We want a toy robot for children of about five and up who like having a helper to order about. It drives indoors on two wheels, talks, picks up a full drinks can or its own little scoop basket, lifts it and brings it over. The can is the hard case: 66 mm across, 115 mm tall, 0.38 kg. It should come at least 15 mm off the floor and stay upright, so the basket doesn't spill either. Grab and lift within 8 seconds, then drive at 0.2 m/s or better on fresh cells. It mustn't fall on its face when it starts or stops with a full can.

To fit the carton it has to stay within 155 mm wide, 190 mm high and 150 mm long, and under 450 g with cells. It runs at 4.5 V on AAA cells, behind a door that needs a tool. The infrared handset already exists: 38 kHz, with driving keys and just one "open" and one "close" key for the arms. It should hear the handset from in front and behind. On the robot itself we need record, play, stop and a voice effect, plus a face with an eye that lights up and seems to look about. Whatever sticks out has to survive the 67 N pull test in ASTM F963, and I don't want nipped fingers.

We're planning 100,000 a year. We're a plastics toy maker with our own moulding shop. Assembly is by hand, with screwdrivers, small presses and soldering irons, and we have no plastics welding.

---

**The can weighs more than the robot**

I estimate the robot at 320 g with cells; a sum over the pieces comes nearer 365 g. The can is 380 g, so balance decides the layout.

With 60 mm wheels, a can carried in front of them has its centre at least 30 + 33 = 63 mm ahead of the axle. Even at the 450 g limit, the robot's own mass centre would have to lie 380 × 63 / 450 = 53 mm behind the axle just to break even. So the load stands between the wheels, in a U that is open to the front. The legs run back from the wheels to a torso that holds motors and cells, and a 15 mm roller carries the tail 88 mm behind the axle.

The can's centre still lies 20 mm ahead of the axle. The arms pivot 50 mm behind it, and the swing that opens their tips to about 70 mm opens them only to about 63 mm at the axle, too little for a can.

A head above the load would start at 15 + 115 = 130 mm. At 56 mm across it would leave 4 mm under the height limit for clearance and crest. It sits behind the load instead, tilted 17° back to look up at the child.

**Four millimetres beside the can**

The legs are 74 mm apart, which leaves 4 mm each side of the can for an arm and its clearance. The paddles are therefore thinned to about 2.3 mm near the tip. I expect 69 mm between the tips under spring load, or 1.5 mm a side.

A wheel motor on the axle's line, inboard of its wheel, would make the robot 74 + 2 × (25 + 22.5) = 169 mm wide before any gears. The motors lie crosswise in the hip instead, and a flat gear train runs down each leg.

**Wheel drive**

Each 130-size motor drives four acetal stages: 32/10 × 38/14 × 44/14 × 46/14 = 90:1. At 4.5 V the motor's 12,500 rpm at 6 V becomes about 9,400, so the wheel turns freely at 104 rpm, or 0.33 m/s.

Accelerating 0.7 kg at 0.65 m/s² takes 0.46 N, and rolling drag perhaps 0.35 N. That is 0.012 N m a wheel, against 0.04 rated and 0.16 stalled. At stall the last pinion's teeth carry 0.16 / 0.0115 = 14 N over 2 mm of face, about 50 MPa, which acetal, yielding near 65, stands briefly. The controller cuts a stalled motor after 0.05 s.

The 3 mm axle runs in greased bores in both leg halves. The outer bore stands on a tube inside the hollow wheel, close under the tread.

**One motor that grips, then lifts**

Two arm keys ask for one sequence, so one motor does both jobs. A second would need its own reduction, and the gearbox already fills the torso's width.

A lift on swinging arms would tilt the load: 15 mm at a 70 mm radius is 12°. Here a carrier slides straight up two 3 mm steel rods, by 22 mm.

A tension spring closes the arms through two meshed sectors, so grip doesn't depend on when the motor stops. On a can it gives about 50 N × 7.3 / 70 = 5 N a paddle. Two paddles hold 3.7 N if friction exceeds 0.37, which soft TPE should give on a dry can.

A draw bar with a 37 mm stroke works everything. Rising, it lets the arms close and then lifts the carrier on a toe. Sinking, it sets the load down, and two rollers on it run down ramps on the sectors and open the arms. The ramps ease from 52° to 11° as the spring pulls harder. The last 2 mm of stroke take up play and give.

**What the arm drive must push**

Fully open, each sector needs 0.39 N m. At a 12.5 mm lever the two rollers push with 62 N, and 62 × tan 11° = 12 N on the bar. With friction I allow 21 N, and 13 N for lifting the can.

The reduction is 30 × 42/10 × 36/10 = 454:1 to a 12-tooth rack pinion, about 10 mm/s. The worm's lead angle is 4.8°, so it should hold the load without a brake. A sprung detent clutch holds 36 N and slips at 45 N. The motor should still reach 56 N on half-used cells.

**Materials and moulds**

At this volume nearly everything is injection moulded. Shells, legs and gearbox are ABS with walls of 1.1 to 1.5 mm, drafted and closed with 2 mm tapping screws. Most gears, the draw bar and the carrier are acetal. Worm wheel and clutch gear are nylon, so that they don't run acetal on acetal. The sectors are glass-filled nylon, because their give costs opening. Tyres, crest and paddles are TPE, the paddles moulded over the arms; the basket is polypropylene. Battery contacts come from a progressive die, and the rods and the legs' pins are knurled steel.

The crest hangs by two eyes on the head's upper screw boss. Around the holes they offer about 44 mm², so 67 N gives 1.5 MPa.

**Boards, leads and ears**

Motors, speaker, microphone, switch and plugs are bought. The main board sits behind the four keys; an eye board carries lamps, microphone and an infrared receiver. Switching lamps behind four light cells moves the gaze without a motor. A second receiver looks backward through its own window.

All three motors are fixed in the body, so no lead crosses a moving joint. Ten cores climb through the neck, and ribs keep leads off the rack. Loops of slack let each unit be plugged in while it lies beside the shell.

**Putting it together**

Legs, gearbox with carrier, and head are built as units. The back shell takes contacts, roller, keys, rear window and main board, then the plugged-in units. Hip cover, belly and chest close the front, with screws driven from behind. The arms are screwed on last from outside, so they can be changed without opening the body. Cells go in behind a door with a captive M2 screw.

**Check against the brief**

- Size: met, at 140 mm wide, 169 high and 131 long over the door's screw guard, against 155, 190 and 150.
- Mass: met by either estimate, 320 or 365 g against 450.
- Lift: height met, 22 mm against 15. The slide doesn't tilt the load, but a full can's centre lies about 8 mm above the paddles' top edge, so whether it stays upright in starts and turns is to be tested; if not, the paddles must reach higher.
- Grip on a full can: to be tested, above all on a wet one. If it slips, the spring must pull harder. At worst tolerances the open paddles clear the can by only 0.75 mm a side, and one may rub its leg; the legs must then stand wider.
- Grab and lift: met on fresh cells, 37 / 10 = 3.7 s unloaded and under 5 s loaded, of 8 allowed.
- Speed: met on fresh cells, about 0.33 × (1 − 0.04 / 0.16) = 0.25 m/s at rated torque, against 0.2.
- Tipping: to be tested. I estimate that the tail lifts at 1.3 m/s², so the controller ramps at half that. Hitting an obstacle with a full can may still tip it, so a skid under each leg is there to catch it. It runs 1.5 mm off the floor beside the tyre, not in front where it would trap fingers, and reaches 18 mm ahead of the axle. It touches at about 6° of lean, before the 7.5° (a slope of 1.3 / 9.81) at which the robot could go over by itself. Whether it holds at full speed is to be tested against a low sill; it may snag on rugs; if the buyer wants it to cross them, which is still to be asked, it must sit higher and reach further forward, or it would touch too late.
- Supply and door: met, three AAA cells (3 × 1.5 = 4.5 V) behind a screw.
- Handset, voice keys and eye: provided for, but receivers, key switches and eye lamps aren't in the model yet; infrared range to be tested. A lifted can, its top at 22 + 115 = 137 mm, hides the front receiver at about 125 mm from a low handset, so that receiver must move up.
- Pull test: to be tested on every projecting part.
- Fingers: to be tested. Shutters close the arm slots to about 4 mm and the grip is light, but an opening arm moves toward its leg under motor power. A bar that stalls in mid-stroke backs off. Opening needs 21 N on the bar; a limit of 35 N, just under the clutch's hold, would leave 14 N to press a finger, so the controller cuts the arm motor at 26 N, which leaves 5 N on the bar, about as much at the tips and more nearer the pivots. A finger under a sinking arm can take all 26 N, so the limit must be lower until the arms are down. Set too low, the limit stops the arms early and lets them shut again, so it is to be tried with stiff grease, and the force between arm and leg measured.
- Assembly: met with screws, presses, snaps, bent tags and solder. A plain rear window would have to be bonded in with solvent, which the shop would have to add. This one has a flange inside the shell and two feet that stand on the main board behind it; their hold is to be tested by a push from outside.

Two more points stay open: a basket gripped well short of its place is pinched only near its top and needs a guide to seat it, and the wheel drives have no clutch against a child who forces a wheel, so they need one, or teeth shown to bear it.

design.py (build123d, millimetres) builds the pieces and their assembly, and ends with product, the parts list, where each made piece names the folder of its shop programs. Its other words: bodies: what moves as one, the first standing still; joins: how the copies of a body hold; joints: a tree, each at 0 in the pose drawn; after: joints that move first; loose: taken away before the rest moves; stops: copies that meet at the end of a range; couples: gears, screws, belts and cables; followers: pushed along until they touch; rolls: how it runs on the floor; springs: their two ends; cables: drawn only; order: each copy with the way it comes from, and how far; show: about six seconds of the product at work; along: threaded on before the wire is fixed; carries: the load of its use; yearly: how many are made in a year; spec: the ratings, loads, sizes and flows of such a product; drives: what moves each axis; tools: tool points with their payload. Part 1 of 3:

FILE: design.py
"""A two-wheeled talking toy that grips a basket or a drinks can, lifts it and carries it."""
import math
from functools import cache

from build123d import *

# The infrared handset that commands driving and gripping is a separate unit and is left out

# ---------------------------------------------------------------- mouldings and fasteners
WALL, DRAFT, FINE_DRAFT, PLAY = 1.5, 1.2, 0.6, 0.1
LIP, LIP_H = 0.8, 0.7  # lap joint of the shells
SCREW_D, PILOT_D, CLEAR_D, WELL_D, BOSS_D, WELL_BOSS_D = 2, 1.65, 2.3, 4.3, 4.4, 6.5
PIN_D, ROD_D, TIGHT, SHAFT_TIGHT, PIN_TIGHT, SLIP, LEAD_IN = 2, 3, 0.06, 0.04, 0.03, 0.05, 0.3
BACKLASH = 0.06  # taken off each tooth

# ---------------------------------------------------------------- wheels, z outward from the tyre's inner face
AXLE_Z, WHEEL_X = 30, 46
TYRE_R, TYRE_W, RIM_IN, RIM_OUT, GROOVE_R = 30, 22.5, 3.7, 18.5, 26.7
RIBS, RIB_R, RIB_L, RIB_ANGLE = 12, 29, 11.2, 6
TYRE_BORE_R, RIM_TOP, RIM_BARB, TYRE_LIP_R, TYRE_LIP, TYRE_KEYS = 24.6, 21, 0.6, 20.8, 2.2, 4  # the tyre's seat
HUB_DOME, HUB_BOSS_Z, HUB_RIBS = 24, 9.5, 6
AXLE_X, AXLE_L = 38, 25

# ---------------------------------------------------------------- legs, y and z from the axle
LEG_IN, LEG_SEAM, LEG_OUT, DRUM_OUT, LEG_WALL, LEG_LIP = 37, 42.8, 45.5, 50, 1.3, 0.7
DRUM_R, HIP_R, WAIST_R, HIP_Y, HIP_Z, HIP_X = 19.8, 18.5, 40, 53, 24.5, 28.4
HIP = (HIP_Y, HIP_Z - AXLE_Z)
HIP_FLARE = [(HIP_X, 0), (31, 0.05), (33.5, 0.5), (35.5, 1.5), (37, 3), (38, 4.4)]  # x, swelling toward the leg
LEG_SCREWS = [(-15, -3), (23.5, 5.6), (HIP_Y + 13, HIP[1])]
LEG_SCREW_X, SLEEVE_X, EAR_X, EAR_RISE, EAR_T = 39.1, 15.5, 15, 12.6, 2.4
SKID, SKID_T = [(-18, -28.5, 1.5), (4, -28.5, 2), (9, -15), (-15.5, -8)], 2.4  # 1.5 off the floor; it catches the robot if it tips forward
MODULE, PINION_Z, STEP_Z = 0.5, 10, 14  # wheel train
WHEEL_TRAIN = [(46, -24), (44, -13), (38, 8), (32, 11.5)]  # from the axle: teeth, and the bearing of the next shaft
GEAR_X, GEAR_FACE, GEAR_STACK, AXLE_GEAR_X, AXLE_GEAR_FACE, AXLE_GEAR_L = 39.3, 1.8, 4.1, 41.4, 2.4, 5.5
GATE_PAD, GATE_PAD_D = (5.5, 0), 2.4  # beside the axle gear's hub, where nothing passes the gate's vestige
SEAT_D, GEAR_RECESS, SHORT_PIN_L, LONG_PIN_L, PIN_ROOM = 4.2, 1, 6.8, 9.8, 0.3  # a pin's seat reaches into its gear
GEAR_PINS = [(37.7, LONG_PIN_L), (37.7, SHORT_PIN_L), (34.7, LONG_PIN_L)]  # of the third, second and first gear: the x of the seat's floor, and length
MOTOR_X = 34
MOTOR_D, MOTOR_FLATS, MOTOR_L, MOTOR_CAP, MOTOR_TABS, MOTOR_SHAFT_L, MOTOR_BOSS_D, MOTOR_BOSS_H = 20.1, 15.1, 25, 5, 3, 9, 6.1, 1.6  # size 130

# ---------------------------------------------------------------- torso, in the robot's frame
SEAM_Y, TORSO_TOP, TORSO_BOTTOM, CHEST_Z, ROOF_SLOPE, BACK_SLOPE, TORSO_EDGE = HIP_Y, 104, 4.5, 73, 10, 5, 3
TORSO_ROWS = [  # z, half width, front, back, and the degrees by which the back narrows
    (2, 28.1, 37.4, 95, DRAFT), (15, 28.1, 37.2, 95.8, DRAFT), (28, 28.1, 37, 96, DRAFT), (41, 28.2, 36.8, 96, DRAFT), (54, 29, 36.7, 96, DRAFT),
    (67, 29.9, 36.7, 96, DRAFT), (80, 29.4, 36.2, 95.8, DRAFT), (93, 27, 34.8, 92.5, 3), (106, 23.2, 34.2, 80, 11)]
CHEST_FULLNESS, BACK_FULLNESS = 1.8, 5
COLLAR_W, COLLAR_D, COLLAR_R, COLLAR_T = 41.6, 30.6, 11, 2.5
TAB = [(-8.2, 72), (8.2, 72), (5, 86, 2), (-5, 86, 2)]
ARM_SLOT_X, ARM_SLOT_Y, ARM_SLOT_Z = 19.5, 47.3, 43
HOOK_X, HOOK_Y, HOOK_Z = 6, 39.2, 32.7
CHEST_SCREWS, CHEST_SCREW_Y = [(-18, 96), (18, 96)], 47
HIP_SCREWS = [(s * EAR_X, HIP_Z + t * EAR_RISE) for s in (-1, 1) for t in (-1, 1)]

# ---------------------------------------------------------------- battery bay, tail roller, main board and keys
CELL_D, CELL_L, CELL_PITCH, CELL_Y, CELL_Z = 10.3, 44.3, 11.3, 90.1, 36.9  # IEC LR03, AAA
BAY_X, BAY_FLOOR, BAY_LOW, BAY_HIGH, BAY_FACE = 24.7, 84.7, 18.6, 53.8, 96.6
DOOR_SCREW, DOOR_HOOK_X, DOOR_SCREW_Y, DOOR_NECK_D, DOOR_NECK_L = (0, 58), 13, 99.6, 1.7, 0.9
DOOR_SCREW_L, DOOR_THREAD_L, WAIST_D, NUT_Y, NUT_FLATS, NUT_H = 6, 2, 1.45, 95.4, 4, 1.6  # ISO 4032 M2
NUT_POST_D, NUT_POST_Y = 2.8, DOOR_SCREW_Y - DOOR_SCREW_L - 0.5  # the post behind the nut ends clear of the screw's tip
CONTACT_T, CONTACT_W, CONTACT_H, CONTACT_SLOT, PIP_D, PIP_H = 0.3, 10.1, 10.6, 0.5, 1.8, 0.6
TAG_W, TAG_L, TAG_HOLE_D, TAG_HOLE_AT = 2.6, 5, 1.2, 3.7
CELL_SPRING_D, CELL_WIRE, CELL_SPRING_L = 4, 0.4, 3.9  # within the 4.3 flat of an LR03's minus end
LEAD_RIBS = [-2.7, 6, 10]  # x; the leads rise between them
REAR_WINDOW, REAR_WINDOW_D, REAR_WINDOW_Y, REAR_FLANGE = (8.4, 69.4), 6, 94.1, 1.2
ROLLER_D, ROLLER_W, ROLLER_Y, ROLLER_PIN_L = 15, 8, 88, 14
JAW_X, JAW_Y, JAW_Z, JAW_SLIT = 10.5, 83, 6.7, 1  # the slit that frees the jaws under the roller's pin
BOARD_Y, BOARD_Z, BOARD_W, BOARD_H, BOARD_T = 89.2, 75, 46, 28, 1
BOARD_HOLES, BOARD_HOLE_D = [(-19.5, 4), (19.5, 4)], 2.2
KEYS, KEY_D, KEY_PITCH, KEY_Z, TACT_H, MAT_WEB = 4, 6, 8, 79, 2.5, 3.4
SWITCH_AT = (0, 70)
SWITCH_PINS = [(-4.1, 1.5), (-2, 0.9), (0, 0.9), (2, 0.9), (4.1, 1.5)]  # place and hole
SH, PH = (1, 3, 4.25, 2.9), (2, 5.9, 6, 5.5)  # JST side-entry sockets: pitch, width beyond the end pins, depth, height
PLUG_OUT, NECK_WAYS = 2, 10
MOTOR_SOCKETS, BATTERY_SOCKET, NECK_SOCKET = [(-14, -8, 0), (-8, -8, 0), (-20, -8, 0)], (17, -8, 0), (3.5, 13.2, 180)  # mouth on the main board, and turn

# ---------------------------------------------------------------- grip and lift
LIFT, RAMP_RUN, GRIP_SHUT, GRIP_OPEN = 22, 15, -14.5, 12.1
OVERRUN = 2  # the end of the ramp's run takes up the play and the give of the mouldings under the spring, so that the arms really reach their stop
PIVOT_X, PIVOT_Y, SLEEVE_D, SECTOR_HUB_D = 16, 50, 6, 9
CARRIER_Z, SECTOR_Z, SECTOR_FACE, LID_Z, LID_T = 67.4, 70, 3.5, 84.2, 2.8
COLUMN, COLUMN_D, COLUMN_TOP = (18, 58), 4.1, 81
RACK_MODULE, SECTOR_TEETH, OUTPUT_Z = 0.8, 40, 12
NOSE_X, NOSE_Y, NOSE_Z, NOSE_R, NOSE_W, NOSE_PIN_L = 3.5, 56.6, 88.7, 3, 2.8, 14  # the rollers on the draw bar
RAMP_IN, RAMP_OUT, RAMP_FRONT, RAMP_TOP, RAMP_IDLE, RAMP_EASE, RAMP_LIP = 11.1, 14.95, -0.5, 86.8, 0.3, 5, 1.2
SHUTTER_IN, SHUTTER_OUT, SHUTTER_TOP, SHUTTER_FROM, SHUTTER_TO = 8, 10.2, 91.3, -84, 0
SPRING_POST, SPRING_POST_D, SPRING_Z, GRIP_SPRING_D, GRIP_WIRE = (4, 6.7), 3, 77.3, 6.2, 1.1
STUB_IN, STUB_OUT, STUB_LOW, STUB_HIGH, STUB_FRONT, STUB_SCREWS_Y = 23.3, 28, 65.5, 72.5, 23, (26.5, 33.5)
ARM_SCREW_X, SLEEVE_TOP, ROD_FLOAT = STUB_OUT + 1.4, LID_Z + 1.4, 0.3
BAR_ROD_Y, BAR_FRONT, BAR_SPLIT, BAR_BACK, BAR_LOW, BAR_HIGH, RACK_X = 64.2, 61.5, 62.5, 67.18, 64, 91, 7
SHELF_T, SHELF_R, BAR_GUIDE, ROD_NECK_D, ROD_HEAD_D, ROD_HEAD_H, ROD_POINT = 4, 3.1, 3.5, 3.4, 4.2, 0.7, 1
LEAD_NOTCH = -10  # x; the arm motor's leads leave the gearbox's bottom here
GATE_LEFT, GATE_TOP = -11, 99.3  # the neck's harness passes the gearbox between this post and the bar's upper shelf
FRAME_Y, FRAME_T, COVER_Y = 67.2, 1.4, 80.1
WORM_AT, WORM_PITCH_R, WORM_L, ARM_MOTOR_Z, WORM_WHEEL_Z = (-14, 72.5), 3, 10, 72, 80.5
WORM_WHEEL_TEETH, ARM_STEP_Z, MIDDLE_TEETH, CLUTCH_MODULE, CLUTCH_TEETH = 30, 10, 42, 0.6, 36
OUTPUT_AT = (RACK_X + RACK_MODULE * OUTPUT_Z / 2, 60)
CLUTCH_Y, CLUTCH_FACE, DETENTS, DETENT_H, DETENT_FLANK, SPRING_SEAT = 71.1, 3.8, 6, 0.5, 35, 2.1
CLUTCH_SPRING_D, CLUTCH_WIRE, CLUTCH_SPRING_L = 5, 0.8, 6
GEARBOX = [(-25.4, 41.5, 2), (19, 41.5, 3), (24.9, 56, 6), (24.9, 72, 6), (20, 90.3, 4), (-23, 90.3, 4), (-25.4, 76, 6)]
MOUNT_SCREWS, COVER_SCREWS, TOP_MOUNT = [(1, 46.5), (15, 46.5)], [(14, 89.8), (-17, 89.8)], (-6, 94.3)

# ---------------------------------------------------------------- arms (the right one) and basket
ARM_LEAN, ARM_TIP, SKIN = 0.9, -26, 0.7
ARM_SIDE = [(ARM_TIP, 75, 1.6), (16.8, 74, 1), (16.8, 86.6, 10), (37.5, 86.6, 10), (37.5, 63, 7), (23, 57, 10), (10, 23.2, 6), (-14.5, 23.2, 9), (-21.5, 34.3, 3), (ARM_TIP, 35.8, 1.6)]
ARM_OUTSIDE = [(24.9, -30), (22.55, -19.7, 15), (31.2, 21, 30), (31.2, 45)]  # tip and toe are thinned, so that the open arms pass between a can and the legs
ARM_INSIDE = [(19.5, -30), (21.25, -20.5, 10), (21.55, -15, 10), (23.1, -8, 20), (25.8, 11, 10), (25.8, 45)]
PADDLE_ZONE = [(-30, 74.5), (30, 56.5), (30, 18), (-30, 36.5)]
PAD_CRADLE, PAD_FLAT = [(19.5, ARM_TIP), (20.55, -20.5), (20.8, -15)], (-8, 11)
BAND_LOW, BAND_HIGH, BAND_END, LINER_T = 74, 76.8, 25, 1
BASKET_Y, BASKET_TOP, BASKET_H, BASKET_R, BASKET_DRAFT, BASKET_WALL = 12.4, 45.8, 56.5, 8.8, 3.1, 1.5
SLOTS, SLOT_W, SLOT_PITCH, SLOT_H = 4, 2.7, 7.3, 36.8
BASKET_OUT = 18  # degrees from upright at which the basket lifts out past the face

# ---------------------------------------------------------------- head, from its centre, the face toward -y
HEAD_AT, HEAD_R, HEAD_TILT, CHIN_R, CHIN_DROP = (0, 50, 130.4), 28.1, 17, 15, 15
HEAD_IN, FLANGE_R = HEAD_R - WALL, HEAD_R - 2.7
WINDOW = [(0, 16.2), (6.1, 15), (11.3, 11.5), (14.7, 6.4), (15.9, 0.4), (15.6, -3), (14.4, -5.7), (11.8, -8), (9.8, -10.3), (8.2, -12.7), (5, -15.4), (0, -16.6)]
BEZEL = [(0, 19.7), (7.4, 18.2), (13.5, 14.1), (17.7, 8), (19.2, 1), (19.2, -4.5), (20, -8), (20.7, -11), (19.5, -14.6), (15.3, -17.6), (11.3, -18.1), (7.9, -18.6), (4, -19.6), (0, -19.9)]
OVAL_AT, OVAL_LONG, OVAL_SHORT = (14.9, -12.3), 3.5, 2.35
EYE_Z, EYE_R, LAMP_Z, BEZEL_BACK, BAFFLE_BACK = -5.3, 10, 12.7, -14.3, -14.8
EYE_BOARD_Y, EYE_BOARD_R, EYE_SCREW_X, MIC_AT, LAMP_PITCH = -9.4, 23, 19.4, (13.8, -11.3), 2.54
CREST_STRIP = [(7.5, -23), (7.1, -16, 8), (9.3, -7, 12), (9.3, 10, 6), (6.5, 17, 4)]
KEEL_Y = (-2, 8)
CREST_EYE_X, CREST_EYE_R = (4.5, 8), 6.5  # two eyes under the keel hang on the upper screw boss
CREST_BLADES = [  # side outline; half width at the root and under the tip, corner radius
    ([(-13.5, 22), (-2, 22), (-3.4, 35.9, 1.2), (-11, 33.5, 7)], 6.2, 5.4, 1.8),
    ([(-5.5, 22), (14.5, 20), (11, 43.5, 2), (-1.5, 40.5, 10)], 6.2, 4.9, 4.4)]
HEAD_SCREWS = [(4, -14.5, -11), (5, 18.9, -6)]  # y, z, and the x at which the bosses meet
SPEAKER_D, SPEAKER_Y, VENT_PITCH, VENTS = 28, 21.4, 3.6, [7, 9.5, 10, 9.5, 7]
HEAD_SOCKET, SPEAKER_SOCKET = (0, 2, 0), (12.5, 2, 0)  # on the back of the eye board
NECK_W, NECK_D, NECK_SEAT, NECK_TOP = 15, 10, 106.6, 109.1

HEAD = Location(HEAD_AT, (-HEAD_TILT, 0, 0))
ARM_FRAME = Location((0, 0, CHEST_Z), (0, ARM_LEAN, 0))


# ================================================================ sketches and drafted features
def tan(degrees):
    return math.tan(math.radians(degrees))


def polar(r, degrees, centre=(0, 0)):
    return centre[0] + r * math.cos(math.radians(degrees)), centre[1] + r * math.sin(math.radians(degrees))


def bearing(a, b):
    return math.degrees(math.atan2(b[1] - a[1], b[0] - a[0]))


def meet(a, ra, b, rb):
    """The point that lies ra from a and rb from b, left of the way from a to b."""
    d = math.dist(a, b)
    return polar(ra, bearing(a, b) + math.degrees(math.acos((ra * ra + d * d - rb * rb) / (2 * ra * d))), a)


def outline(corners):
    """A face through corners (u, v), or (u, v, radius) where they are rounded."""
    points, turns = [Vector(*c[:2]) for c in corners], []
    for k, (corner, p) in enumerate(zip(corners, points)):
        back, on = (points[k - 1] - p).normalized(), (points[(k + 1) % len(points)] - p).normalized()
        half, r = math.radians(back.get_angle(on)) / 2, corner[2] if len(corner) > 2 else 0
        turns.append((p + back * (r / math.tan(half)), p + (back + on).normalized() * (r / math.sin(half) - r), p + on * (r / math.tan(half))) if r else (p,))
    edges = []
    for here, after in zip(turns, turns[1:] + turns[:1]):
        if len(here) > 1:
            edges.append(Edge.make_three_point_arc(*here))
        edges.append(Edge.make_line(here[-1], after[0]))
    return Face(Wire(edges))


def rect(u0, u1, v0, v1, r=0):
    return outline([(u0, v0, r), (u1, v0, r), (u1, v1, r), (u0, v1, r)])


def both_sides(half):
    return [*half, *[(-c[0], *c[1:]) for c in half[::-1] if c[0]]]


def across(axis, at):
    """The sketch plane across an axis: (y, z) across x, (x, z) across y, (x, y) across z."""
    return {"x": Plane.YZ.offset(at), "y": Plane.XZ.offset(-at), "z": Plane.XY.offset(at)}[axis]


def along(axis, length):
    return Vector(*[length * (axis == a) for a in "xyz"])


def prism(axis, face, start, end, draft=0):
    """The face drawn along the axis from start to end, narrowing by the draft."""
    face, way = across(axis, start) * face, along(axis, end - start)
    if not draft:
        return Solid.extrude(face, way)
    return Solid.make_loft([face.outer_wire(), shrunk(face.outer_wire(), abs(end - start) * tan(draft)).moved(Location(way))], ruled=True)


def shrunk(wire, by):
    return wire.offset_2d(-by, kind=Kind.INTERSECTION)


def post(axis, at, d, start, end, draft=0):
    """A round post or hole, d across at its start and narrowing by the draft."""
    base, length = Plane(across(axis, start).from_local_coords(at), z_dir=along(axis, end - start)), abs(end - start)
    return Solid.make_cone(d / 2, d / 2 - length * tan(draft), length, base) if draft else Solid.make_cylinder(d / 2, length, base)


def boss(axis, at, d, tip, root):
    """A boss, or the well for a screw's head, that is d across at its tip and widens toward its root."""
    return post(axis, at, d + 2 * abs(tip - root) * tan(FINE_DRAFT), root, tip, FINE_DRAFT)


def pilot(axis, at, mouth, end):
    """The cored hole in which a screw forms its thread."""
    return post(axis, at, PILOT_D, mouth, end, FINE_DRAFT)


def lead_in(axis, at, d, mouth, way):
    """The chamfer at the mouth of a hole that runs on along (1) or against (-1) the axis."""
    return post(axis, at, d + 2 * LEAD_IN, mouth, mouth + way * 1.2 * LEAD_IN, 45)


def rib(axis, u0, u1, v0, v1, tip, root, draft=FINE_DRAFT):
    """A drafted block of these sizes at its tip."""
    g = abs(tip - root) * tan(draft)
    return Solid.make_loft([(across(axis, at) * rect(u0 - e, u1 + e, v0 - e, v1 + e)).outer_wire() for at, e in ((root, g), (tip, 0))], ruled=True)


def block(x0, x1, y0, y1, z0, z1):
    return Solid.make_box(x1 - x0, y1 - y0, z1 - z0, Plane((x0, y0, z0)))


def ball(r, centre=(0, 0, 0), pole=(1, 0, 0), seam=(0, 1, 0)):
    return Solid.make_sphere(r, Plane(centre, x_dir=seam, z_dir=pole))


def turned(corners):
    """Corners (r, z) revolved about z."""
    return Solid.revolve(Plane.XZ * outline(corners), 360, Axis.Z)


def coil(d, wire, length):
    with BuildPart() as spring:
        with BuildSketch():
            Circle(d / 2)
            Circle(d / 2 - wire, mode=Mode.SUBTRACT)
        extrude(amount=length)
    return spring.part


def cut(*solids):
    add(list(solids), mode=Mode.SUBTRACT)


def end_edges(part, axis, end):
    return part.faces().filter_by(GeomType.PLANE).sort_by(axis)[end].outer_wire().edges()


def mirrored(piece):
    with BuildPart() as other:
        add(piece)
        mirror(about=Plane.YZ, mode=Mode.REPLACE)
    return other.part


def teeth(module, count):
    """An involute gear's outline, 20 degrees, with a tooth on +x."""
    pitch, pressure = module * count / 2, math.radians(20)
    base, tip, root = pitch * math.cos(pressure), pitch + 0.95 * module, pitch - 1.25 * module
    low = max(base, root + 0.1)

    def half(r):
        roll = math.acos(min(base / max(r, low), 1))
        return math.degrees((math.pi * module / 2 - BACKLASH) / (2 * pitch) + math.tan(pressure) - pressure - math.tan(roll) + roll)

    edges = []
    for k in range(count):
        a = 360 * k / count
        up, down = ([polar(r, a + s * half(r)) for r in (root, low, (low + tip) / 2, tip)] for s in (-1, 1))
        edges += [Edge.make_line(*up[:2]), Edge.make_three_point_arc(*up[1:]), Edge.make_line(up[3], down[3]), Edge.make_three_point_arc(*down[:0:-1]),
                  Edge.make_line(down[1], down[0]), Edge.make_line(down[0], polar(root, a + 360 / count - half(root)))]
    return Face(Wire(edges))


def meshed(angle, count, at, other_count, other_at):
    """Where a tooth of the other gear points, if one of this gear points at the angle."""
    way = bearing(at, other_at)
    return way + 180 + (180 - count * (angle - way)) / other_count


# ================================================================ wheels
def tyre_bore(z):
    return TYRE_BORE_R - (RIM_TOP - z) * tan(DRAFT)


def tyre_keys(play):
    return [prism("z", rect(TYRE_BORE_R - 2.2, TYRE_BORE_R + 0.5, -2.5 - play, 2.5 + play), TYRE_LIP - 0.5, TYRE_LIP + 2.2 + play).rotate(Axis.Z, 45 + 360 * k / TYRE_KEYS) for k in range(TYRE_KEYS)]


def rim_barbs(play):
    """They snap into pockets in the tyre's bore and keep it on the hub"""
    tip, top = TYRE_BORE_R + RIM_BARB + play, RIM_TOP + play
    section = Plane.XZ * outline([(TYRE_BORE_R - 0.5, RIM_TOP - 2.4), (tip, RIM_TOP - 0.5), (tip, top), (TYRE_BORE_R - 0.5, top)])
    return [Solid.revolve(section, 16 + 8 * play, Axis.Z).rotate(Axis.Z, 360 * k / TYRE_KEYS - 8 - 4 * play) for k in range(TYRE_KEYS)]


@cache
def make_tyre():
    middle = (RIM_IN + RIM_OUT) / 2
    with BuildPart() as tyre:
        with BuildSketch(Plane.XZ):
            with BuildLine():
                Polyline((tyre_bore(TYRE_W), TYRE_W), (tyre_bore(TYRE_LIP), TYRE_LIP), (TYRE_LIP_R, TYRE_LIP), (TYRE_LIP_R, 0.7), (TYRE_LIP_R + 0.7, 0), (TYRE_R - 0.4, 0), (TYRE_R, 0.4), (TYRE_R, RIM_IN))
                ThreePointArc((TYRE_R, RIM_IN), (GROOVE_R, middle), (TYRE_R, RIM_OUT))
                Line((TYRE_R, RIM_OUT), (TYRE_R, TYRE_W - 1.3))
                RadiusArc((TYRE_R, TYRE_W - 1.3), (TYRE_BORE_R + 0.7, TYRE_W), -9)
                Line((TYRE_BORE_R + 0.7, TYRE_W), (tyre_bore(TYRE_W), TYRE_W))
            make_face()
        revolve(axis=Axis.Z)
        with BuildSketch(Plane.XZ, mode=Mode.PRIVATE) as crown:  # a cross rib: crowned, and thinner toward its top
            with BuildLine():
                ThreePointArc((RIB_R - 0.9, middle - RIB_L / 2), (RIB_R, middle), (RIB_R - 0.9, middle + RIB_L / 2))
                Polyline((RIB_R - 0.9, middle + RIB_L / 2), (GROOVE_R - 0.5, middle + RIB_L / 2), (GROOVE_R - 0.5, middle - RIB_L / 2), (RIB_R - 0.9, middle - RIB_L / 2))
            make_face()
        cross_rib = prism("y", crown.sketch_local.face(), -2, 2) & prism("z", outline([(GROOVE_R - 1, -1.2), (RIB_R + 0.2, -0.4), (RIB_R + 0.2, 0.4), (GROOVE_R - 1, 1.2)]), 0, TYRE_W)
        with PolarLocations(0, RIBS):
            add(cross_rib)
        add(tyre_keys(0))
        cut(*rim_barbs(0.05))
    return tyre.part


@cache
def make_hub():
    inside = TYRE_BORE_R - 1.7
    with BuildPart() as hub:
        with BuildSketch(Plane.XZ):  # rim and domed face
            with BuildLine():
                Polyline((inside - 0.3, RIM_TOP - 0.4), (inside, TYRE_LIP), (tyre_bore(TYRE_LIP) - 0.4, TYRE_LIP), (tyre_bore(TYRE_LIP + 1), TYRE_LIP + 1), (TYRE_BORE_R, RIM_TOP), (TYRE_BORE_R - PLAY, TYRE_W), (21, TYRE_W + 0.4), (19.5, TYRE_W - 0.6))
                RadiusArc((19.5, TYRE_W - 0.6), (5, HUB_DOME - 0.5), -90)
                Polyline((5, HUB_DOME - 0.5), (4.4, HUB_DOME), (0, HUB_DOME), (0, HUB_DOME - 2), (5, HUB_DOME - 2))
                RadiusArc((5, HUB_DOME - 2), (20, TYRE_W - 2.1), 90)
                Line((20, TYRE_W - 2.1), (inside - 0.3, RIM_TOP - 0.4))
            make_face()
        revolve(axis=Axis.Z)
        add([post("z", (0, 0), 6.8, HUB_DOME - 1, HUB_BOSS_Z, DRAFT), *rim_barbs(0)])
        with PolarLocations(0, HUB_RIBS):
            add(rib("z", 2.5, inside + 0.4, -0.5, 0.5, 16, HUB_DOME) & turned([(0, 0), (TYRE_R, 0), (TYRE_R, RIM_TOP - 0.2), (20, RIM_TOP + 0.2), (5, HUB_DOME - 1.2), (0, HUB_DOME - 1.2)]))
        cut(post("z", (0, 0), ROD_D - SHAFT_TIGHT, HUB_BOSS_Z, AXLE_X + AXLE_L - WHEEL_X), post("z", (0, 0), ROD_D - 0.8, HUB_BOSS_Z, HUB_DOME - 2, 1))
        cut(post("z", (0, 0), ROD_D + 0.8, HUB_BOSS_Z, HUB_BOSS_Z + 0.6, 45), *tyre_keys(PLAY))
    return hub.part


def rod(d, length):
    with BuildPart() as piece:
        Cylinder(d / 2, length, align=(Align.CENTER, Align.CENTER, Align.MIN))
        chamfer(piece.edges().filter_by(GeomType.CIRCLE), d / 10)
    return piece.part


def make_axle():  # knurled under gear and hub; it runs greased in both halves of the leg
    return rod(ROD_D, AXLE_L)


def make_gear_pin():  # knurled in the leg
    return rod(PIN_D, SHORT_PIN_L)


def make_long_gear_pin():  # knurled in the leg
    return rod(PIN_D, LONG_PIN_L)


# ================================================================ wheel train: 130 motor and four spur stages, 90:1
SHAFTS = [(0, 0)]  # axle, third, second and first gear, motor
for (wheel_teeth, way), driver in zip(WHEEL_TRAIN, (STEP_Z, STEP_Z, STEP_Z, PINION_Z)):
    SHAFTS.append(polar(MODULE * (wheel_teeth + driver) / 2, way, SHAFTS[-1]))


def step_gear(wheel, wheel_face, pinion, length, recess=0):
    """A wheel and its pinion in one, running on a 2 mm pin."""
    with BuildPart() as gear:
        with BuildSketch():
            add(teeth(*wheel))
        extrude(amount=wheel_face)
        with BuildSketch(Plane.XY.offset(wheel_face)):
            add(teeth(*pinion))
        extrude(amount=length - wheel_face)
        Hole((PIN_D + PLAY) / 2)
        if recess:
            cut(post("z", (0, 0), SEAT_D + 0.5, 0, recess))
        cut(lead_in("z", (0, 0), PIN_D, recess, 1), lead_in("z", (0, 0), PIN_D - 0.1, length, -1))
    return gear.part


def make_first_gear():
    return step_gear((MODULE, WHEEL_TRAIN[3][0]), GEAR_FACE, (MODULE, STEP_Z), GEAR_STACK, GEAR_RECESS)


def make_second_gear():
    return step_gear((MODULE, WHEEL_TRAIN[2][0]), GEAR_FACE, (MODULE, STEP_Z), GEAR_STACK, GEAR_RECESS)


def make_third_gear():
    return step_gear((MODULE, WHEEL_TRAIN[1][0]), GEAR_FACE, (MODULE, STEP_Z), GEAR_STACK, GEAR_RECESS)


def make_axle_gear():
    with BuildPart() as gear:
        with BuildSketch():
            add(teeth(MODULE, WHEEL_TRAIN[0][0]))
        extrude(amount=AXLE_GEAR_FACE)
        add([post("z", at, d, AXLE_GEAR_FACE, AXLE_GEAR_L, DRAFT) for at, d in (((0, 0), 6.2), (GATE_PAD, GATE_PAD_D))])
        Hole((ROD_D - TIGHT) / 2)
    return gear.part


def make_motor_pinion():
    with BuildPart() as pinion:
        with BuildSketch():
            add(teeth(MODULE, PINION_Z))
            Circle((PIN_D - SHAFT_TIGHT) / 2, mode=Mode.SUBTRACT)
        extrude(amount=4)
    return pinion.part


# ================================================================ legs
def leg_outline(inset=0):
    """Drum and hip, joined by a straight edge below and a waist above."""
    drum, hip = DRUM_R - inset, HIP_R - inset
    waist = meet((0, 0), DRUM_R + WAIST_R, HIP, HIP_R + WAIST_R)
    down = bearing((0, 0), HIP) - math.degrees(math.acos((DRUM_R - HIP_R) / math.hypot(*HIP)))
    a, b, c, d = polar(drum, down), polar(hip, down, HIP), polar(hip, bearing(HIP, waist), HIP), polar(drum, bearing((0, 0), waist))
    return Face(Wire([Edge.make_line(a, b), Edge.make_three_point_arc(b, polar(hip, 0, HIP), c),
                      Edge.make_three_point_arc(c, polar(WAIST_R + inset, -90, waist), d), Edge.make_three_point_arc(d, (-drum, 0), a)]))


@cache
def leg_slab(face_x, edge, inset=0):
    """One half of the leg, from the seam to its rounded face."""
    way = 1 if face_x > LEG_SEAM else -1
    with BuildPart() as slab:
        add(prism("x", leg_outline(inset), LEG_SEAM, face_x - way * inset, DRAFT))
        fillet(end_edges(slab, Axis.X, -1 if way > 0 else 0), edge - inset)
    return slab.part


def hip_barrel():
    """The barrel that holds the motor; its front swells into the leg."""
    sections = []
    for x, swell in [*HIP_FLARE, (LEG_SEAM - 2, 4.5)]:
        r = HIP_R - 0.25 - (LEG_SEAM - x) * tan(0.8)
        up, down, corner = Vector(0, r), Vector(0, -r), Vector(-r - swell, 0)
        edges = [Edge.make_three_point_arc(down, (r, 0), up), *[Edge.make_bezier(a, a + b, b, weights=[1, math.sqrt(0.5), 1]) for a, b in ((up, corner), (corner, down))]]
        sections.append(across("x", x) * Pos(*HIP) * Rot(0, 0, -6) * Wire(edges))
    return Solid.make_loft(sections[:-1]), Solid.make_loft(sections[-2:], ruled=True)


def motor_section(grow, at=(0, 0)):
    r, flat = MOTOR_D / 2 + grow, MOTOR_FLATS / 2 + grow
    u = math.sqrt(r * r - flat * flat)
    return Pos(*at) * Face(Wire([Edge.make_three_point_arc((u, -flat), (r, 0), (u, flat)), Edge.make_line((u, flat), (-u, flat)),
                                 Edge.make_three_point_arc((-u, flat), (-r, 0), (-u, -flat)), Edge.make_line((-u, -flat), (u, -flat))]))


def motor_pocket(grow=0):
    return prism("x", motor_section(0.3 + grow, SHAFTS[-1]), EAR_X - 5, MOTOR_X + grow, FINE_DRAFT)


def leg_wells(grow=0):
    return [boss("x", at, WELL_D + 2 * grow, LEG_SCREW_X + grow, HIP_X - 1) for at in LEG_SCREWS]


def ear_holes(start, end):
    return [post("y", (EAR_X, HIP[1] + t * EAR_RISE), CLEAR_D, start, end) for t in (-1, 1)]


@cache
def make_right_leg():
    meeting, tips = LEG_SCREW_X + 1, [GEAR_X - PLAY + reach for reach in (GEAR_RECESS, 0, GEAR_RECESS)]
    with BuildPart() as leg:
        add(leg_slab(LEG_IN, 4.5))
        add(prism("x", outline(SKID), LEG_SEAM, LEG_SEAM - SKID_T, DRAFT))  # what reaches into the leg is cut away with its room
        add([part & prism("x", leg_outline(0.1), LEG_SEAM, HIP_X - 1, FINE_DRAFT) for part in hip_barrel()])
        room = leg_slab(LEG_IN, 4.5, LEG_WALL) + boss("x", HIP, 2 * HIP_R - 3.8, HIP_X + LEG_WALL, LEG_SEAM)
        cradle = prism("x", motor_section(1.6, SHAFTS[-1]), HIP_X, MOTOR_X + LEG_WALL, FINE_DRAFT)
        seats = [boss("x", SHAFTS[0], 6, AXLE_GEAR_X - PLAY, HIP_X), *[boss("x", at, SEAT_D, tip, HIP_X) for at, tip in zip(SHAFTS[1:], tips)]]
        bosses = [boss("x", at, d, meeting, HIP_X) for at, d in zip(LEG_SCREWS, (6.3, 6.3, 7.6))]
        cut(room - cradle - seats - bosses)
        cut(prism("x", leg_outline(LEG_LIP), LEG_SEAM, LEG_SEAM - LIP_H - PLAY))
        add(prism("x", motor_section(1.5, SHAFTS[-1]), HIP_X, SLEEVE_X, FINE_DRAFT))  # the sleeve pilots the leg in the torso
        add(prism("x", rect(HIP_Y - EAR_T, HIP_Y, HIP[1] - EAR_RISE - 3.2, HIP[1] + EAR_RISE + 3.2), HIP_X, EAR_X - 3.4, FINE_DRAFT))
        cut(motor_pocket(), *leg_wells(), *ear_holes(HIP_Y - 5, HIP_Y + 1))
        cut(post("x", SHAFTS[-1], MOTOR_BOSS_D + 0.15, MOTOR_X - 1, LEG_IN), *[post("x", at, CLEAR_D, LEG_IN, LEG_SEAM) for at in LEG_SCREWS])
        cut(post("x", SHAFTS[0], ROD_D + PLAY, AXLE_X - 0.25, LEG_SEAM), lead_in("x", SHAFTS[0], ROD_D, AXLE_GEAR_X - PLAY, -1))
        for at, (floor, _), tip in zip(SHAFTS[1:], GEAR_PINS, tips):
            cut(post("x", at, PIN_D - PIN_TIGHT, floor, LEG_SEAM), lead_in("x", at, PIN_D - 0.2, tip, -1))
    return leg.part


def make_left_leg():
    return mirrored(make_right_leg())


@cache
def leg_cover_body(inset=0):
    with BuildPart() as body:
        add(leg_slab(LEG_OUT, 2.4, inset))
        add(post("x", (0, 0), 2 * (DRUM_R - 0.2 - inset), LEG_SEAM, DRUM_OUT - inset, DRAFT))
    return body.part


@cache
def make_right_leg_cover():
    roof, tips = LEG_OUT - LEG_WALL, [GEAR_X + GEAR_STACK + PLAY - reach for reach in (0, GEAR_RECESS, 0)]
    with BuildPart() as cover:
        add(leg_cover_body())
        add(prism("x", leg_outline(LEG_LIP + PLAY), LEG_SEAM, LEG_SEAM - LIP_H))
        seats = [boss("x", at, SEAT_D, tip, DRUM_OUT) for at, tip in zip(SHAFTS[1:], tips)]
        cut(leg_cover_body(LEG_WALL) - seats - boss("x", (0, 0), 6, 47, DRUM_OUT), prism("x", leg_outline(LEG_WALL), LEG_SEAM, LEG_SEAM - LIP_H))
        add([boss("x", at, BOSS_D, LEG_SCREW_X + 1, x) for at, x in zip(LEG_SCREWS, (DRUM_OUT - 0.5, roof + 0.5, roof + 0.5))])
        add(boss("x", (0, 0), 6, WHEEL_X + HUB_BOSS_Z - 0.3, DRUM_OUT))
        cut(post("x", (0, 0), ROD_D + PLAY, LEG_SEAM, WHEEL_X + HUB_BOSS_Z), boss("x", (0, 0), ROD_D + 0.4, WHEEL_X + HUB_BOSS_Z - 3.2, LEG_SEAM))
        for at, (floor, length), tip in zip(SHAFTS[1:], GEAR_PINS, tips):
            cut(post("x", at, PIN_D + SLIP, tip, floor + length + PIN_ROOM), lead_in("x", at, PIN_D, tip, 1))
        cut(*[pilot("x", at, LEG_SCREW_X + 1, x) for at, x in zip(LEG_SCREWS, (DRUM_OUT - 2, roof + 0.4, roof + 0.4))])
    return cover.part


def make_left_leg_cover():
    return mirrored(make_right_leg_cover())


# ================================================================ torso
def under_roof(inset=0):
    """All that lies between the torso's drafted bottom and its roof, which slopes down from the seam."""
    top, bottom = TORSO_TOP - inset, TORSO_BOTTOM + inset
    return prism("x", outline([(SEAM_Y, top), (SEAM_Y - 40, top - 40 * tan(ROOF_SLOPE)), (SEAM_Y - 40, bottom), (SEAM_Y, bottom),
                               (SEAM_Y + 60, bottom + 60 * tan(DRAFT)), (SEAM_Y + 60, top - 60 * tan(BACK_SLOPE))]), -50, 50)


@cache
def torso_skin(side, inset=0):
    """The front (-1) or back (1) half of the torso: conic sections, lofted upward."""
    column, fullness, sections = (2, CHEST_FULLNESS, []) if side < 0 else (3, BACK_FULLNESS, [])
    for k, row in enumerate(TORSO_ROWS):
        below, above = TORSO_ROWS[max(k - 1, 0)], TORSO_ROWS[min(k + 1, len(TORSO_ROWS) - 1)]
        wall = [inset * math.hypot(1, (above[i] - below[i]) / (above[0] - below[0])) for i in (1, column)]
        z, half, y = row[0], row[1] - wall[0], row[column] - side * wall[1]
        corner = half - abs(y - SEAM_Y) * tan(row[4] if side > 0 else DRAFT)
        sections.append(Wire([Edge.make_bezier((half, SEAM_Y, z), (corner, y, z), (0, y, z), weights=[1, fullness, 1]),
                              Edge.make_bezier((0, y, z), (-corner, y, z), (-half, SEAM_Y, z), weights=[1, fullness, 1]),
                              Edge.make_line((-half, SEAM_Y, z), (half, SEAM_Y, z))]))
    with BuildPart() as skin:
        add(Solid.make_loft(sections))
        add(under_roof(inset), mode=Mode.INTERSECT)
        ends = skin.faces().sort_by(Axis.Z)
        fillet([e for f in (ends[0], ends[-1]) for e in f.edges() if abs(e.center().Y - SEAM_Y) > 1], TORSO_EDGE - inset)
    return skin.part


def seam_plug(side, inset, depth):
    """The section of a half at the seam, drawn on by depth: it gives the lap joint."""
    return Solid.extrude(torso_skin(side, inset).faces().sort_by(Axis.Y)[-1 if side < 0 else 0], (0, depth, 0))


def collar_prism(grow):
    return prism("z", rect(-COLLAR_W / 2 - grow, COLLAR_W / 2 + grow, SEAM_Y - COLLAR_D / 2 - grow, SEAM_Y + COLLAR_D / 2 + grow, COLLAR_R + grow), TORSO_TOP - 6.5, TORSO_TOP + 5)


def collar_notch():
    return collar_prism(PLAY) - under_roof(WALL + 0.6)


def waist_cut(way):
    """All that lies above (1) or below (-1) the gap under the chest, which opens toward the front as draft."""
    near = CHEST_Z - way * PLAY
    return prism("x", outline([(SEAM_Y + 5, near), (SEAM_Y, near), (SEAM_Y - 25, near - way * 25 * tan(DRAFT)), (SEAM_Y - 25, near + way * 80), (SEAM_Y + 5, near + way * 80)]), -40, 40)


def tab_prism(grow):
    return prism("y", Face(shrunk(outline(TAB).outer_wire(), -grow)) if grow else outline(TAB), 30, 42)


def make_chest():
    with BuildPart() as chest:
        add(torso_skin(-1))
        cut(torso_skin(-1, WALL) - [boss("y", at, BOSS_D, CHEST_SCREW_Y, 30) for at in CHEST_SCREWS])
        cut(seam_plug(-1, LIP, -LIP_H - PLAY))
        cut(waist_cut(-1), tab_prism(0.15), collar_notch())
        cut(*[pilot("y", at, CHEST_SCREW_Y, CHEST_SCREW_Y - 8.8) for at in CHEST_SCREWS])
    return chest.part


def hip_drum(inset=0):
    """The front half of the drum between the legs; its ends are drafted."""
    half = HIP_X - 0.2 - inset
    return post("x", (HIP_Y, HIP_Z), 2 * (HIP_R - 0.4 - inset), -40, 40) & prism("y", rect(-half, half, -10, 60), SEAM_Y, SEAM_Y - 25, DRAFT)


def arm_slots():
    return [rib("y", *sorted((s * ARM_SLOT_X, s * 40)), ARM_SLOT_Z, 80, ARM_SLOT_Y, 30, DRAFT) for s in (-1, 1)]


def belly_saddle():
    return post("x", (HIP_Y, HIP_Z), 2 * HIP_R - 0.6, -40, 40) + block(-40, 40, 20, 60, 0, HIP_Z + 2)


def make_belly():
    with BuildPart() as belly:
        add(torso_skin(-1))
        cut(waist_cut(1) - tab_prism(0))
        add(torso_skin(-1, WALL + PLAY) & tab_prism(1.4))  # flange behind the chest
        cut(torso_skin(-1, WALL) - tab_prism(1.4), torso_skin(-1, WALL + 1))
        cut(seam_plug(-1, LIP, -LIP_H - PLAY))
        cut(belly_saddle(), *arm_slots())
        add([block(-HOOK_X, HOOK_X, 30, HOOK_Y + 1.2, HOOK_Z + 0.2, HOOK_Z + 3.6) & torso_skin(-1), block(-HOOK_X, HOOK_X, HOOK_Y, HOOK_Y + 1.2, HOOK_Z - 2.5, HOOK_Z + 1)])  # hooks behind the hip cover
    return belly.part


def leg_windows(side):
    """The notches in which a torso half holds the legs' sleeves, and in front their ears."""
    y, z = SHAFTS[-1][0], AXLE_Z + SHAFTS[-1][1]
    high, reach = MOTOR_FLATS / 2 + 1.6, y + side * (MOTOR_D / 2 + 1.6)
    slope = abs(reach - SEAM_Y) * tan(DRAFT)
    shapes = [outline([(SEAM_Y - side * 3, z - high - slope), (reach, z - high, 4), (reach, z + high, 4), (SEAM_Y - side * 3, z + high + slope)])]
    shapes += [rect(SEAM_Y - EAR_T - PLAY, SEAM_Y + 3, HIP_Z - EAR_RISE - 3.4, HIP_Z + EAR_RISE + 3.4)] * (side < 0)
    return [prism("x", shape, s * (HIP_X - 4), s * (HIP_X + 2)) for s in (-1, 1) for shape in shapes]


def hip_opening():
    inner, outer = EAR_X - BOSS_D / 2 - 0.6, EAR_X + BOSS_D / 2 + 0.6
    return [rib("y", -20, 20, HIP_Z + 15.8, 50, 43.5, SEAM_Y + 1, DRAFT), *[rib("y", *span, HIP_Z + 12, 50, 43.5, SEAM_Y + 1, DRAFT) for span in ((-20, -outer), (-inner, inner), (outer, 20))],
            rib("y", -HOOK_X - 0.2, HOOK_X + 0.2, HOOK_Z, 50, 35, SEAM_Y + 1, DRAFT)]


def make_hip_cover():
    motor_end = MOTOR_X - MOTOR_L - 0.15
    with BuildPart() as cover:
        add(hip_drum())
        bosses = [boss("y", at, BOSS_D, SEAM_Y - EAR_T, 30) for at in HIP_SCREWS]
        bosses += [rib("y", x - BOSS_D / 2 + 0.1, x + BOSS_D / 2 - 0.1, *sorted((z, 2 * z - HIP_Z)), SEAM_Y - EAR_T, 30) for x, z in HIP_SCREWS]  # joined to the drum
        stops = [rib("y", *sorted((s * motor_end, s * (motor_end - 1))), HIP_Z - 6, HIP_Z + 3, 43, 30) for s in (-1, 1)]  # keep the motors in their sleeves
        cut(hip_drum(WALL) - bosses - stops)
        cut(*leg_windows(-1), *hip_opening())
        cut(*[pilot("y", at, SEAM_Y - EAR_T, SEAM_Y - EAR_T - 5.5) for at in HIP_SCREWS])
    return cover.part


def bay_pocket(grow=0):
    return rib("y", -BAY_X - grow, BAY_X + grow, BAY_LOW - grow, BAY_HIGH + grow, BAY_FLOOR - grow, BAY_FACE + 2)


def bay_outline(grow=0):
    x, low, high, (_, screw) = BAY_X + 1.5 + grow, BAY_LOW - 2.2 - grow, BAY_HIGH + 2.2 + grow, DOOR_SCREW
    return outline(both_sides([(x, low, 3), (x, high, 3), (5.5 + grow, high, 1.5), (4 + grow, screw + 4 + grow, 3)]))


def roller_well(grow=0):
    return rib("y", -ROLLER_W / 2 - 0.3 - grow, ROLLER_W / 2 + 0.3 + grow, -5, ROLLER_D + 0.7 + grow, ROLLER_Y - ROLLER_D / 2 - 1 - grow, 100)


def roller_cheeks(inset=0):
    return rib("y", -JAW_X - WALL + inset, JAW_X + WALL - inset, 0, ROLLER_D / 2 + 2.6 - inset, JAW_Y - WALL + inset, 100)


def hook_windows():
    return [rib("y", s * DOOR_HOOK_X - 2.8, s * DOOR_HOOK_X + 2.8, BAY_LOW - 1.8, BAY_LOW + 0.2, BAY_FACE - 1.4, BAY_FLOOR - 3) for s in (-1, 1)]


BACK_SCREWS = ([(at, SEAM_Y) for at in HIP_SCREWS] + [(at, CHEST_SCREW_Y) for at in CHEST_SCREWS]
               + [(at, COVER_Y + FRAME_T) for at in MOUNT_SCREWS] + [(TOP_MOUNT, COVER_Y)])  # place, and the y of the boss's tip
KEY_PLACES = [((k - (KEYS - 1) / 2) * KEY_PITCH, KEY_Z) for k in range(KEYS)]
END_PLACES = [(s, CELL_Z + s * CELL_PITCH) for s in (-1, 1)]  # side and height of the plus and the minus contact
BRIDGE_PLACES = [(s, CELL_Z - s * CELL_PITCH / 2) for s in (-1, 1)]
CELL_PLACES = [(1, CELL_Z - CELL_PITCH), (-1, CELL_Z), (1, CELL_Z + CELL_PITCH)]  # the side of a cell's minus end, and its height


def back_posts(d, rise):
    """A post at each screw of the back; the two lowest run down into the bottom."""
    posts = [boss("y", at, d, tip + rise, 100) for at, tip in BACK_SCREWS]
    return [p + rib("y", x - d / 2 + 0.05, x + d / 2 - 0.05, 0, z, tip + rise, 100) if z < HIP_Z else p for p, ((x, z), tip) in zip(posts, BACK_SCREWS)]


def back_wells(grow=0):
    return back_posts(WELL_D + 2 * grow, 1.4 - grow)


def contact_keepers():
    """Ribs that hold the edges of each contact against the bay's end wall, over its whole height."""
    top, keepers = BAY_FLOOR + CONTACT_H - 0.6, []
    for s in (-1, 1):
        face, joint = s * (BAY_X - CONTACT_SLOT), CELL_Z + s * CELL_PITCH / 2
        spans = [(BAY_LOW - 1, CELL_Z - 1.5 * CELL_PITCH + 1.8), (joint - 1.8, joint + 1.8), (CELL_Z + 1.5 * CELL_PITCH - 1.8, BAY_HIGH + 1)]
        keepers += [rib("y", *sorted((face, face - s)), *span, top, BAY_FLOOR - 1) for span in spans]
        keepers += [rib("y", *sorted((face - s, s * (BAY_X + 1))), joint - 0.46, joint + 0.46, top, BAY_FLOOR - 1)]
    return keepers


def nut_pocket():
    """The nut is pressed in from inside; a post on the gearbox's cover stands behind it."""
    tight, mouth = (outline([polar(flats / math.sqrt(3), 60 * k, DOOR_SCREW) for k in range(6)]) for flats in (NUT_FLATS - TIGHT, NUT_FLATS + 0.4))
    return prism("y", tight, NUT_Y, NUT_Y - NUT_H) + Solid.make_loft([(across("y", y) * face).outer_wire() for y, face in ((NUT_Y - NUT_H, tight), (NUT_Y - NUT_H - 0.8, mouth))])

def make_back_shell():
    with BuildPart() as back:
        add(torso_skin(1))
        add((seam_plug(1, LIP + PLAY, -LIP_H) - seam_plug(1, WALL, -LIP_H)) & block(-40, 40, 40, 60, 45, 110))
        add(prism("y", bay_outline(0.3), BAY_FLOOR - 8, BAY_FACE, FINE_DRAFT))
        inside = [bay_pocket(WALL), roller_well(WALL), roller_cheeks(), boss("y", DOOR_SCREW, 7.4, NUT_Y - NUT_H - 0.8, 100), boss("y", REAR_WINDOW, REAR_WINDOW_D + 2.6, REAR_WINDOW_Y, 100)]
        inside += [rib("y", x - 0.6, x + 0.6, CELL_Z, BAY_HIGH + WALL - PLAY, COVER_Y + FRAME_T, BAY_FLOOR) for x in LEAD_RIBS]  # they also back the gearbox against the ramp's thrust
        inside += [rib("y", s * (BAY_X + 0.5) - 0.1 + min(0, s * 5), s * (BAY_X + 0.5) + 0.1 + max(0, s * 5), BAY_LOW - WALL, BAY_HIGH + WALL, BAY_FLOOR - WALL, 100) for s in (-1, 1)]
        inside += [boss("y", (u, BOARD_Z + v), BOSS_D, BOARD_Y, 100) for u, v in BOARD_HOLES]
        inside += back_posts(WELL_BOSS_D, 0)
        cut(torso_skin(1, WALL) - inside)
        add([boss("y", at, WELL_BOSS_D, CHEST_SCREW_Y, SEAM_Y) for at in CHEST_SCREWS])
        dividers = [rib("y", -BAY_X + 1.1, BAY_X - 1.1, z - 0.52, z + 0.52, BAY_FLOOR + 3.5, BAY_FLOOR - 1) for z in (CELL_Z - CELL_PITCH / 2, CELL_Z + CELL_PITCH / 2)]
        dividers += [rib("y", -BAY_X - 1, BAY_X + 1, BAY_LOW - 1, CELL_Z - 1.5 * CELL_PITCH + 0.4, BAY_FLOOR + 7, BAY_FLOOR - 1)]
        cut(bay_pocket() - dividers - contact_keepers(), roller_well(), *back_wells())
        cut(*hook_windows(), *leg_windows(1), collar_notch())
        seat = post("x", (ROLLER_Y, ROLLER_D / 2), PIN_D, -ROLLER_PIN_L / 2 - PLAY, ROLLER_PIN_L / 2 + PLAY)
        cut(seat + rib("y", -ROLLER_PIN_L / 2 - PLAY, ROLLER_PIN_L / 2 + PLAY, ROLLER_D / 2 - 0.82, ROLLER_D / 2 + 0.82, ROLLER_Y + 0.1, 100, 2))  # the pin snaps past the neck
        cut(rib("y", -JAW_X, JAW_X, JAW_Z, JAW_Z + JAW_SLIT, JAW_Y, 100))
        cut(*[post("y", at, CLEAR_D, tip - 1, tip + 2) for at, tip in BACK_SCREWS], *[post("y", at, KEY_D + 0.5, BOARD_Y, 100) for at in KEY_PLACES])
        cut(nut_pocket(), post("y", DOOR_SCREW, CLEAR_D, NUT_Y, BAY_FACE), post("y", REAR_WINDOW, REAR_WINDOW_D + SLIP, REAR_WINDOW_Y, 100))
        cut(*[pilot("y", (u, BOARD_Z + v), BOARD_Y, BOARD_Y + 4.6) for u, v in BOARD_HOLES])
        cut(block(SWITCH_AT[0] - 2.5, SWITCH_AT[0] + 2.5, BOARD_Y, 100, SWITCH_AT[1] - 1.25, SWITCH_AT[1] + 1.25))
        cut(*[block(*sorted((s * BAY_X, s * (BAY_X - 1))), BAY_FLOOR - 3, BAY_FLOOR + 0.5, z - 1.5, z + 1.5) for s, z in (*END_PLACES, *BRIDGE_PLACES)])
    return back.part


def make_rear_window():
    """Dyed to pass infrared only. Its flange lies inside the shell and its feet stand on the main board, whose receiver looks backward between them"""
    r = REAR_WINDOW_D / 2
    with BuildPart() as window:
        add(turned([(r - 1.1, -REAR_FLANGE), (r + 1, -REAR_FLANGE), (r + 1, 0), (r, 0), (r, 3.6, 1.7), (0, 3.6), (0, 2.4), (r - 1.2, 2.4, 0.6)]))
        add([rib("z", -1.5, 1.5, *span, BOARD_Y - REAR_WINDOW_Y + SLIP, -REAR_FLANGE / 2) for span in ((-r - 0.6, 1 - r), (r - 1, r + 0.6))])
    return window.part


def door_notches():
    return [block(s * DOOR_HOOK_X - 2.5, s * DOOR_HOOK_X + 2.5, BAY_FACE - 1.5, BAY_FACE + 3, BAY_LOW - 4, BAY_LOW + 0.3) for s in (-1, 1)]


def make_battery_door():
    with BuildPart() as door:
        add(prism("y", bay_outline(), BAY_FACE, BAY_FACE + WALL))
        fillet(end_edges(door, Axis.Y, -1), 0.8)
        add([block(s * DOOR_HOOK_X - 2.5, s * DOOR_HOOK_X + 2.5, BAY_FACE - 2.7, BAY_FACE, BAY_LOW - 1.1, BAY_LOW + 1.5) for s in (-1, 1)])
        cut(*door_notches())
        add(post("y", DOOR_SCREW, 6.6, BAY_FACE + WALL, DOOR_SCREW_Y + 1.7, 3))  # guard round the screw's head
        cut(post("y", DOOR_SCREW, WELL_D, DOOR_SCREW_Y, 110), post("y", DOOR_SCREW, CLEAR_D, BAY_FACE, DOOR_SCREW_Y - DOOR_NECK_L))
        cut(post("y", DOOR_SCREW, DOOR_NECK_D, BAY_FACE, 110))  # the screw's thread is driven through this neck once, and then keeps the screw in the door
        add([block(-18, 18, BAY_FACE - 1, BAY_FACE, CELL_Z + k * CELL_PITCH - 0.5, CELL_Z + k * CELL_PITCH + 0.5) for k in (-1, 0, 1)])  # bear on the cells
    return door.part


def contact(places, lead, bent):
    """A stiff plate that lies flat on the bay's end wall, with a pip for each cell that takes its plus end or centres its spring; x along the wall, y up from the floor.
    Its tag passes through the floor and is bent over behind it."""
    half, t = max(places) + CONTACT_W / 2, CONTACT_T
    knee, straight = (t - WALL, 2 * t), WALL - t + math.pi / 2 * 1.4 * t  # the bend's centre, and the length of tag up to its end
    with BuildPart() as plate:
        with BuildSketch():
            add([rect(-half, half, 0, CONTACT_H, 0.8), rect(-TAG_W / 2, TAG_W / 2, knee[0] if bent else -TAG_L, 1)])
        extrude(amount=t)
        with Locations(*[(x, CELL_Y - BAY_FLOOR) for x in places]):
            add(post("z", (0, 0), PIP_D + 2 * PIP_H, t, t + PIP_H, 45))
            cut(post("z", (0, 0), PIP_D + 2 * PIP_H, 0, PIP_H, 45))
        if bent:
            add((post("x", knee, 4 * t, -TAG_W / 2, TAG_W / 2) - post("x", knee, 2 * t, -TAG_W, TAG_W)) & block(-TAG_W, TAG_W, -TAG_L, knee[0], 0, knee[1]))
            add(block(-TAG_W / 2, TAG_W / 2, -WALL - t, -WALL, knee[1], knee[1] + TAG_L - straight))
        if lead:
            cut(post("y", (0, knee[1] + TAG_HOLE_AT - straight), TAG_HOLE_D, -1, -TAG_L) if bent else post("z", (0, -TAG_HOLE_AT), TAG_HOLE_D, 0, t))
    return plate.part


def make_end_contact(bent=True):
    return contact([0], True, bent)


def make_bridge_contact(bent=True):
    return contact([-CELL_PITCH / 2, CELL_PITCH / 2], False, bent)


def make_cell_spring():
    return coil(CELL_SPRING_D, CELL_WIRE, CELL_SPRING_L)


def make_roller():
    r, half = ROLLER_D / 2, ROLLER_W / 2
    with BuildPart() as roller:
        with BuildSketch(Plane.XZ):  # crowned, so that it slides sideways in a turn; cored from both sides
            with BuildLine():
                ThreePointArc((r - 1.2, -half + 0.4), (r, 0), (r - 1.2, half - 0.4))
                side = [(r - 1.2, half - 0.4), (r - 2.4, half - 0.4), (r - 2.7, 0.9), (2.6, 0.9), (2.4, half), (PIN_D / 2 + PLAY, half)]
                Polyline(*side, *[(u, -v) for u, v in side[::-1]])
            make_face()
        revolve(axis=Axis.Z)
    return roller.part


BOARD_OUTLINE = both_sides([(BOARD_W / 2, -BOARD_H / 2), (BOARD_W / 2, BOARD_H / 2 - 6), (BOARD_W / 2 - 4, BOARD_H / 2)])


def make_main_board():
    with BuildPart() as board:
        with BuildSketch():
            add(outline(BOARD_OUTLINE))
            with Locations(*BOARD_HOLES):
                Circle(BOARD_HOLE_D / 2, mode=Mode.SUBTRACT)
            with Locations((SWITCH_AT[0], SWITCH_AT[1] - BOARD_Z)):
                for u, d in SWITCH_PINS:
                    with Locations((u, 0)):
                        Circle(d / 2, mode=Mode.SUBTRACT)
        extrude(amount=BOARD_T)
    return board.part


def make_key_mat():
    """Record, play, stop and effect keys; z from the board outward"""
    half, web = KEYS * KEY_PITCH / 2, MAT_WEB
    with BuildPart() as mat:
        add(prism("z", rect(-half, half, -5, 5, 1), web, web + 0.9))
        add([rib("z", -half + 1, half - 1, s * 4.2 - 0.5, s * 4.2 + 0.5, 0, web, 2) for s in (-1, 1)])
        with GridLocations(KEY_PITCH, 0, KEYS, 1):
            add(turned([(0, TACT_H + 0.15), (1.3, TACT_H + 0.15), (1.5, web + 0.4), (KEY_D / 2, web + 0.4), (KEY_D / 2 - 0.15, 8.2, 1), (0, 8.2)]))
    return mat.part


def neck_prism(grow, start, end, draft=0):
    return prism("z", rect(-NECK_W / 2 - grow, NECK_W / 2 + grow, SEAM_Y - NECK_D / 2 - grow, SEAM_Y + NECK_D / 2 + grow, 2 + grow), start, end, draft)


def lug_windows():
    return [rib("z", *sorted((s * (NECK_W / 2 - 0.1), s * (NECK_W / 2 + 2))), SEAM_Y - 2.9, SEAM_Y + 2.9, NECK_SEAT + PLAY, TORSO_TOP - 6) for s in (-1, 1)]


def make_collar():
    with BuildPart() as collar:
        add(collar_prism(0) & under_roof())
        add(collar_prism(1.3) & under_roof(WALL + PLAY) & block(-20.4, 20.4, 40.5, 80, 90, 110))  # flange under the shells
        cut(under_roof(2.9))
        cut(collar_prism(-1.3) & under_roof(COLLAR_T))
        cut(*lug_windows())
        add(neck_prism(0, TORSO_TOP - 3.2, NECK_TOP, FINE_DRAFT))
        add([block(*sorted((s * (NECK_W / 2 - 0.5), s * (NECK_W / 2 + 1.9))), SEAM_Y - 2.8, SEAM_Y + 2.8, NECK_SEAT + PLAY, NECK_TOP - PLAY) for s in (-1, 1)])
        cut(neck_prism(-1.2, TORSO_TOP - 7, NECK_TOP + 1, FINE_DRAFT))
        add([rib("z", x - 0.6, x + 0.6, CHEST_SCREW_Y + 1, SEAM_Y + 8, z + WELL_BOSS_D / 2 + 0.2, TORSO_TOP, 1) & under_roof(0.5) for x, z in CHEST_SCREWS])  # rest on the screw bosses
    return collar.part


# ================================================================ head
@cache
def head_skin(inset=0):
    """Ball and chin, flattened where they sit on the collar."""
    return ball(HEAD_R - inset) + ball(CHIN_R - inset, (0, 0, -CHIN_DROP), seam=(0, 0, 1)) - HEAD.inverse() * under_roof(-PLAY - inset).rotate(Axis((0, 0, TORSO_TOP), (0, 1, 0)), -DRAFT)


def face_ball(r):
    return ball(r, pole=(0, 0, 1))
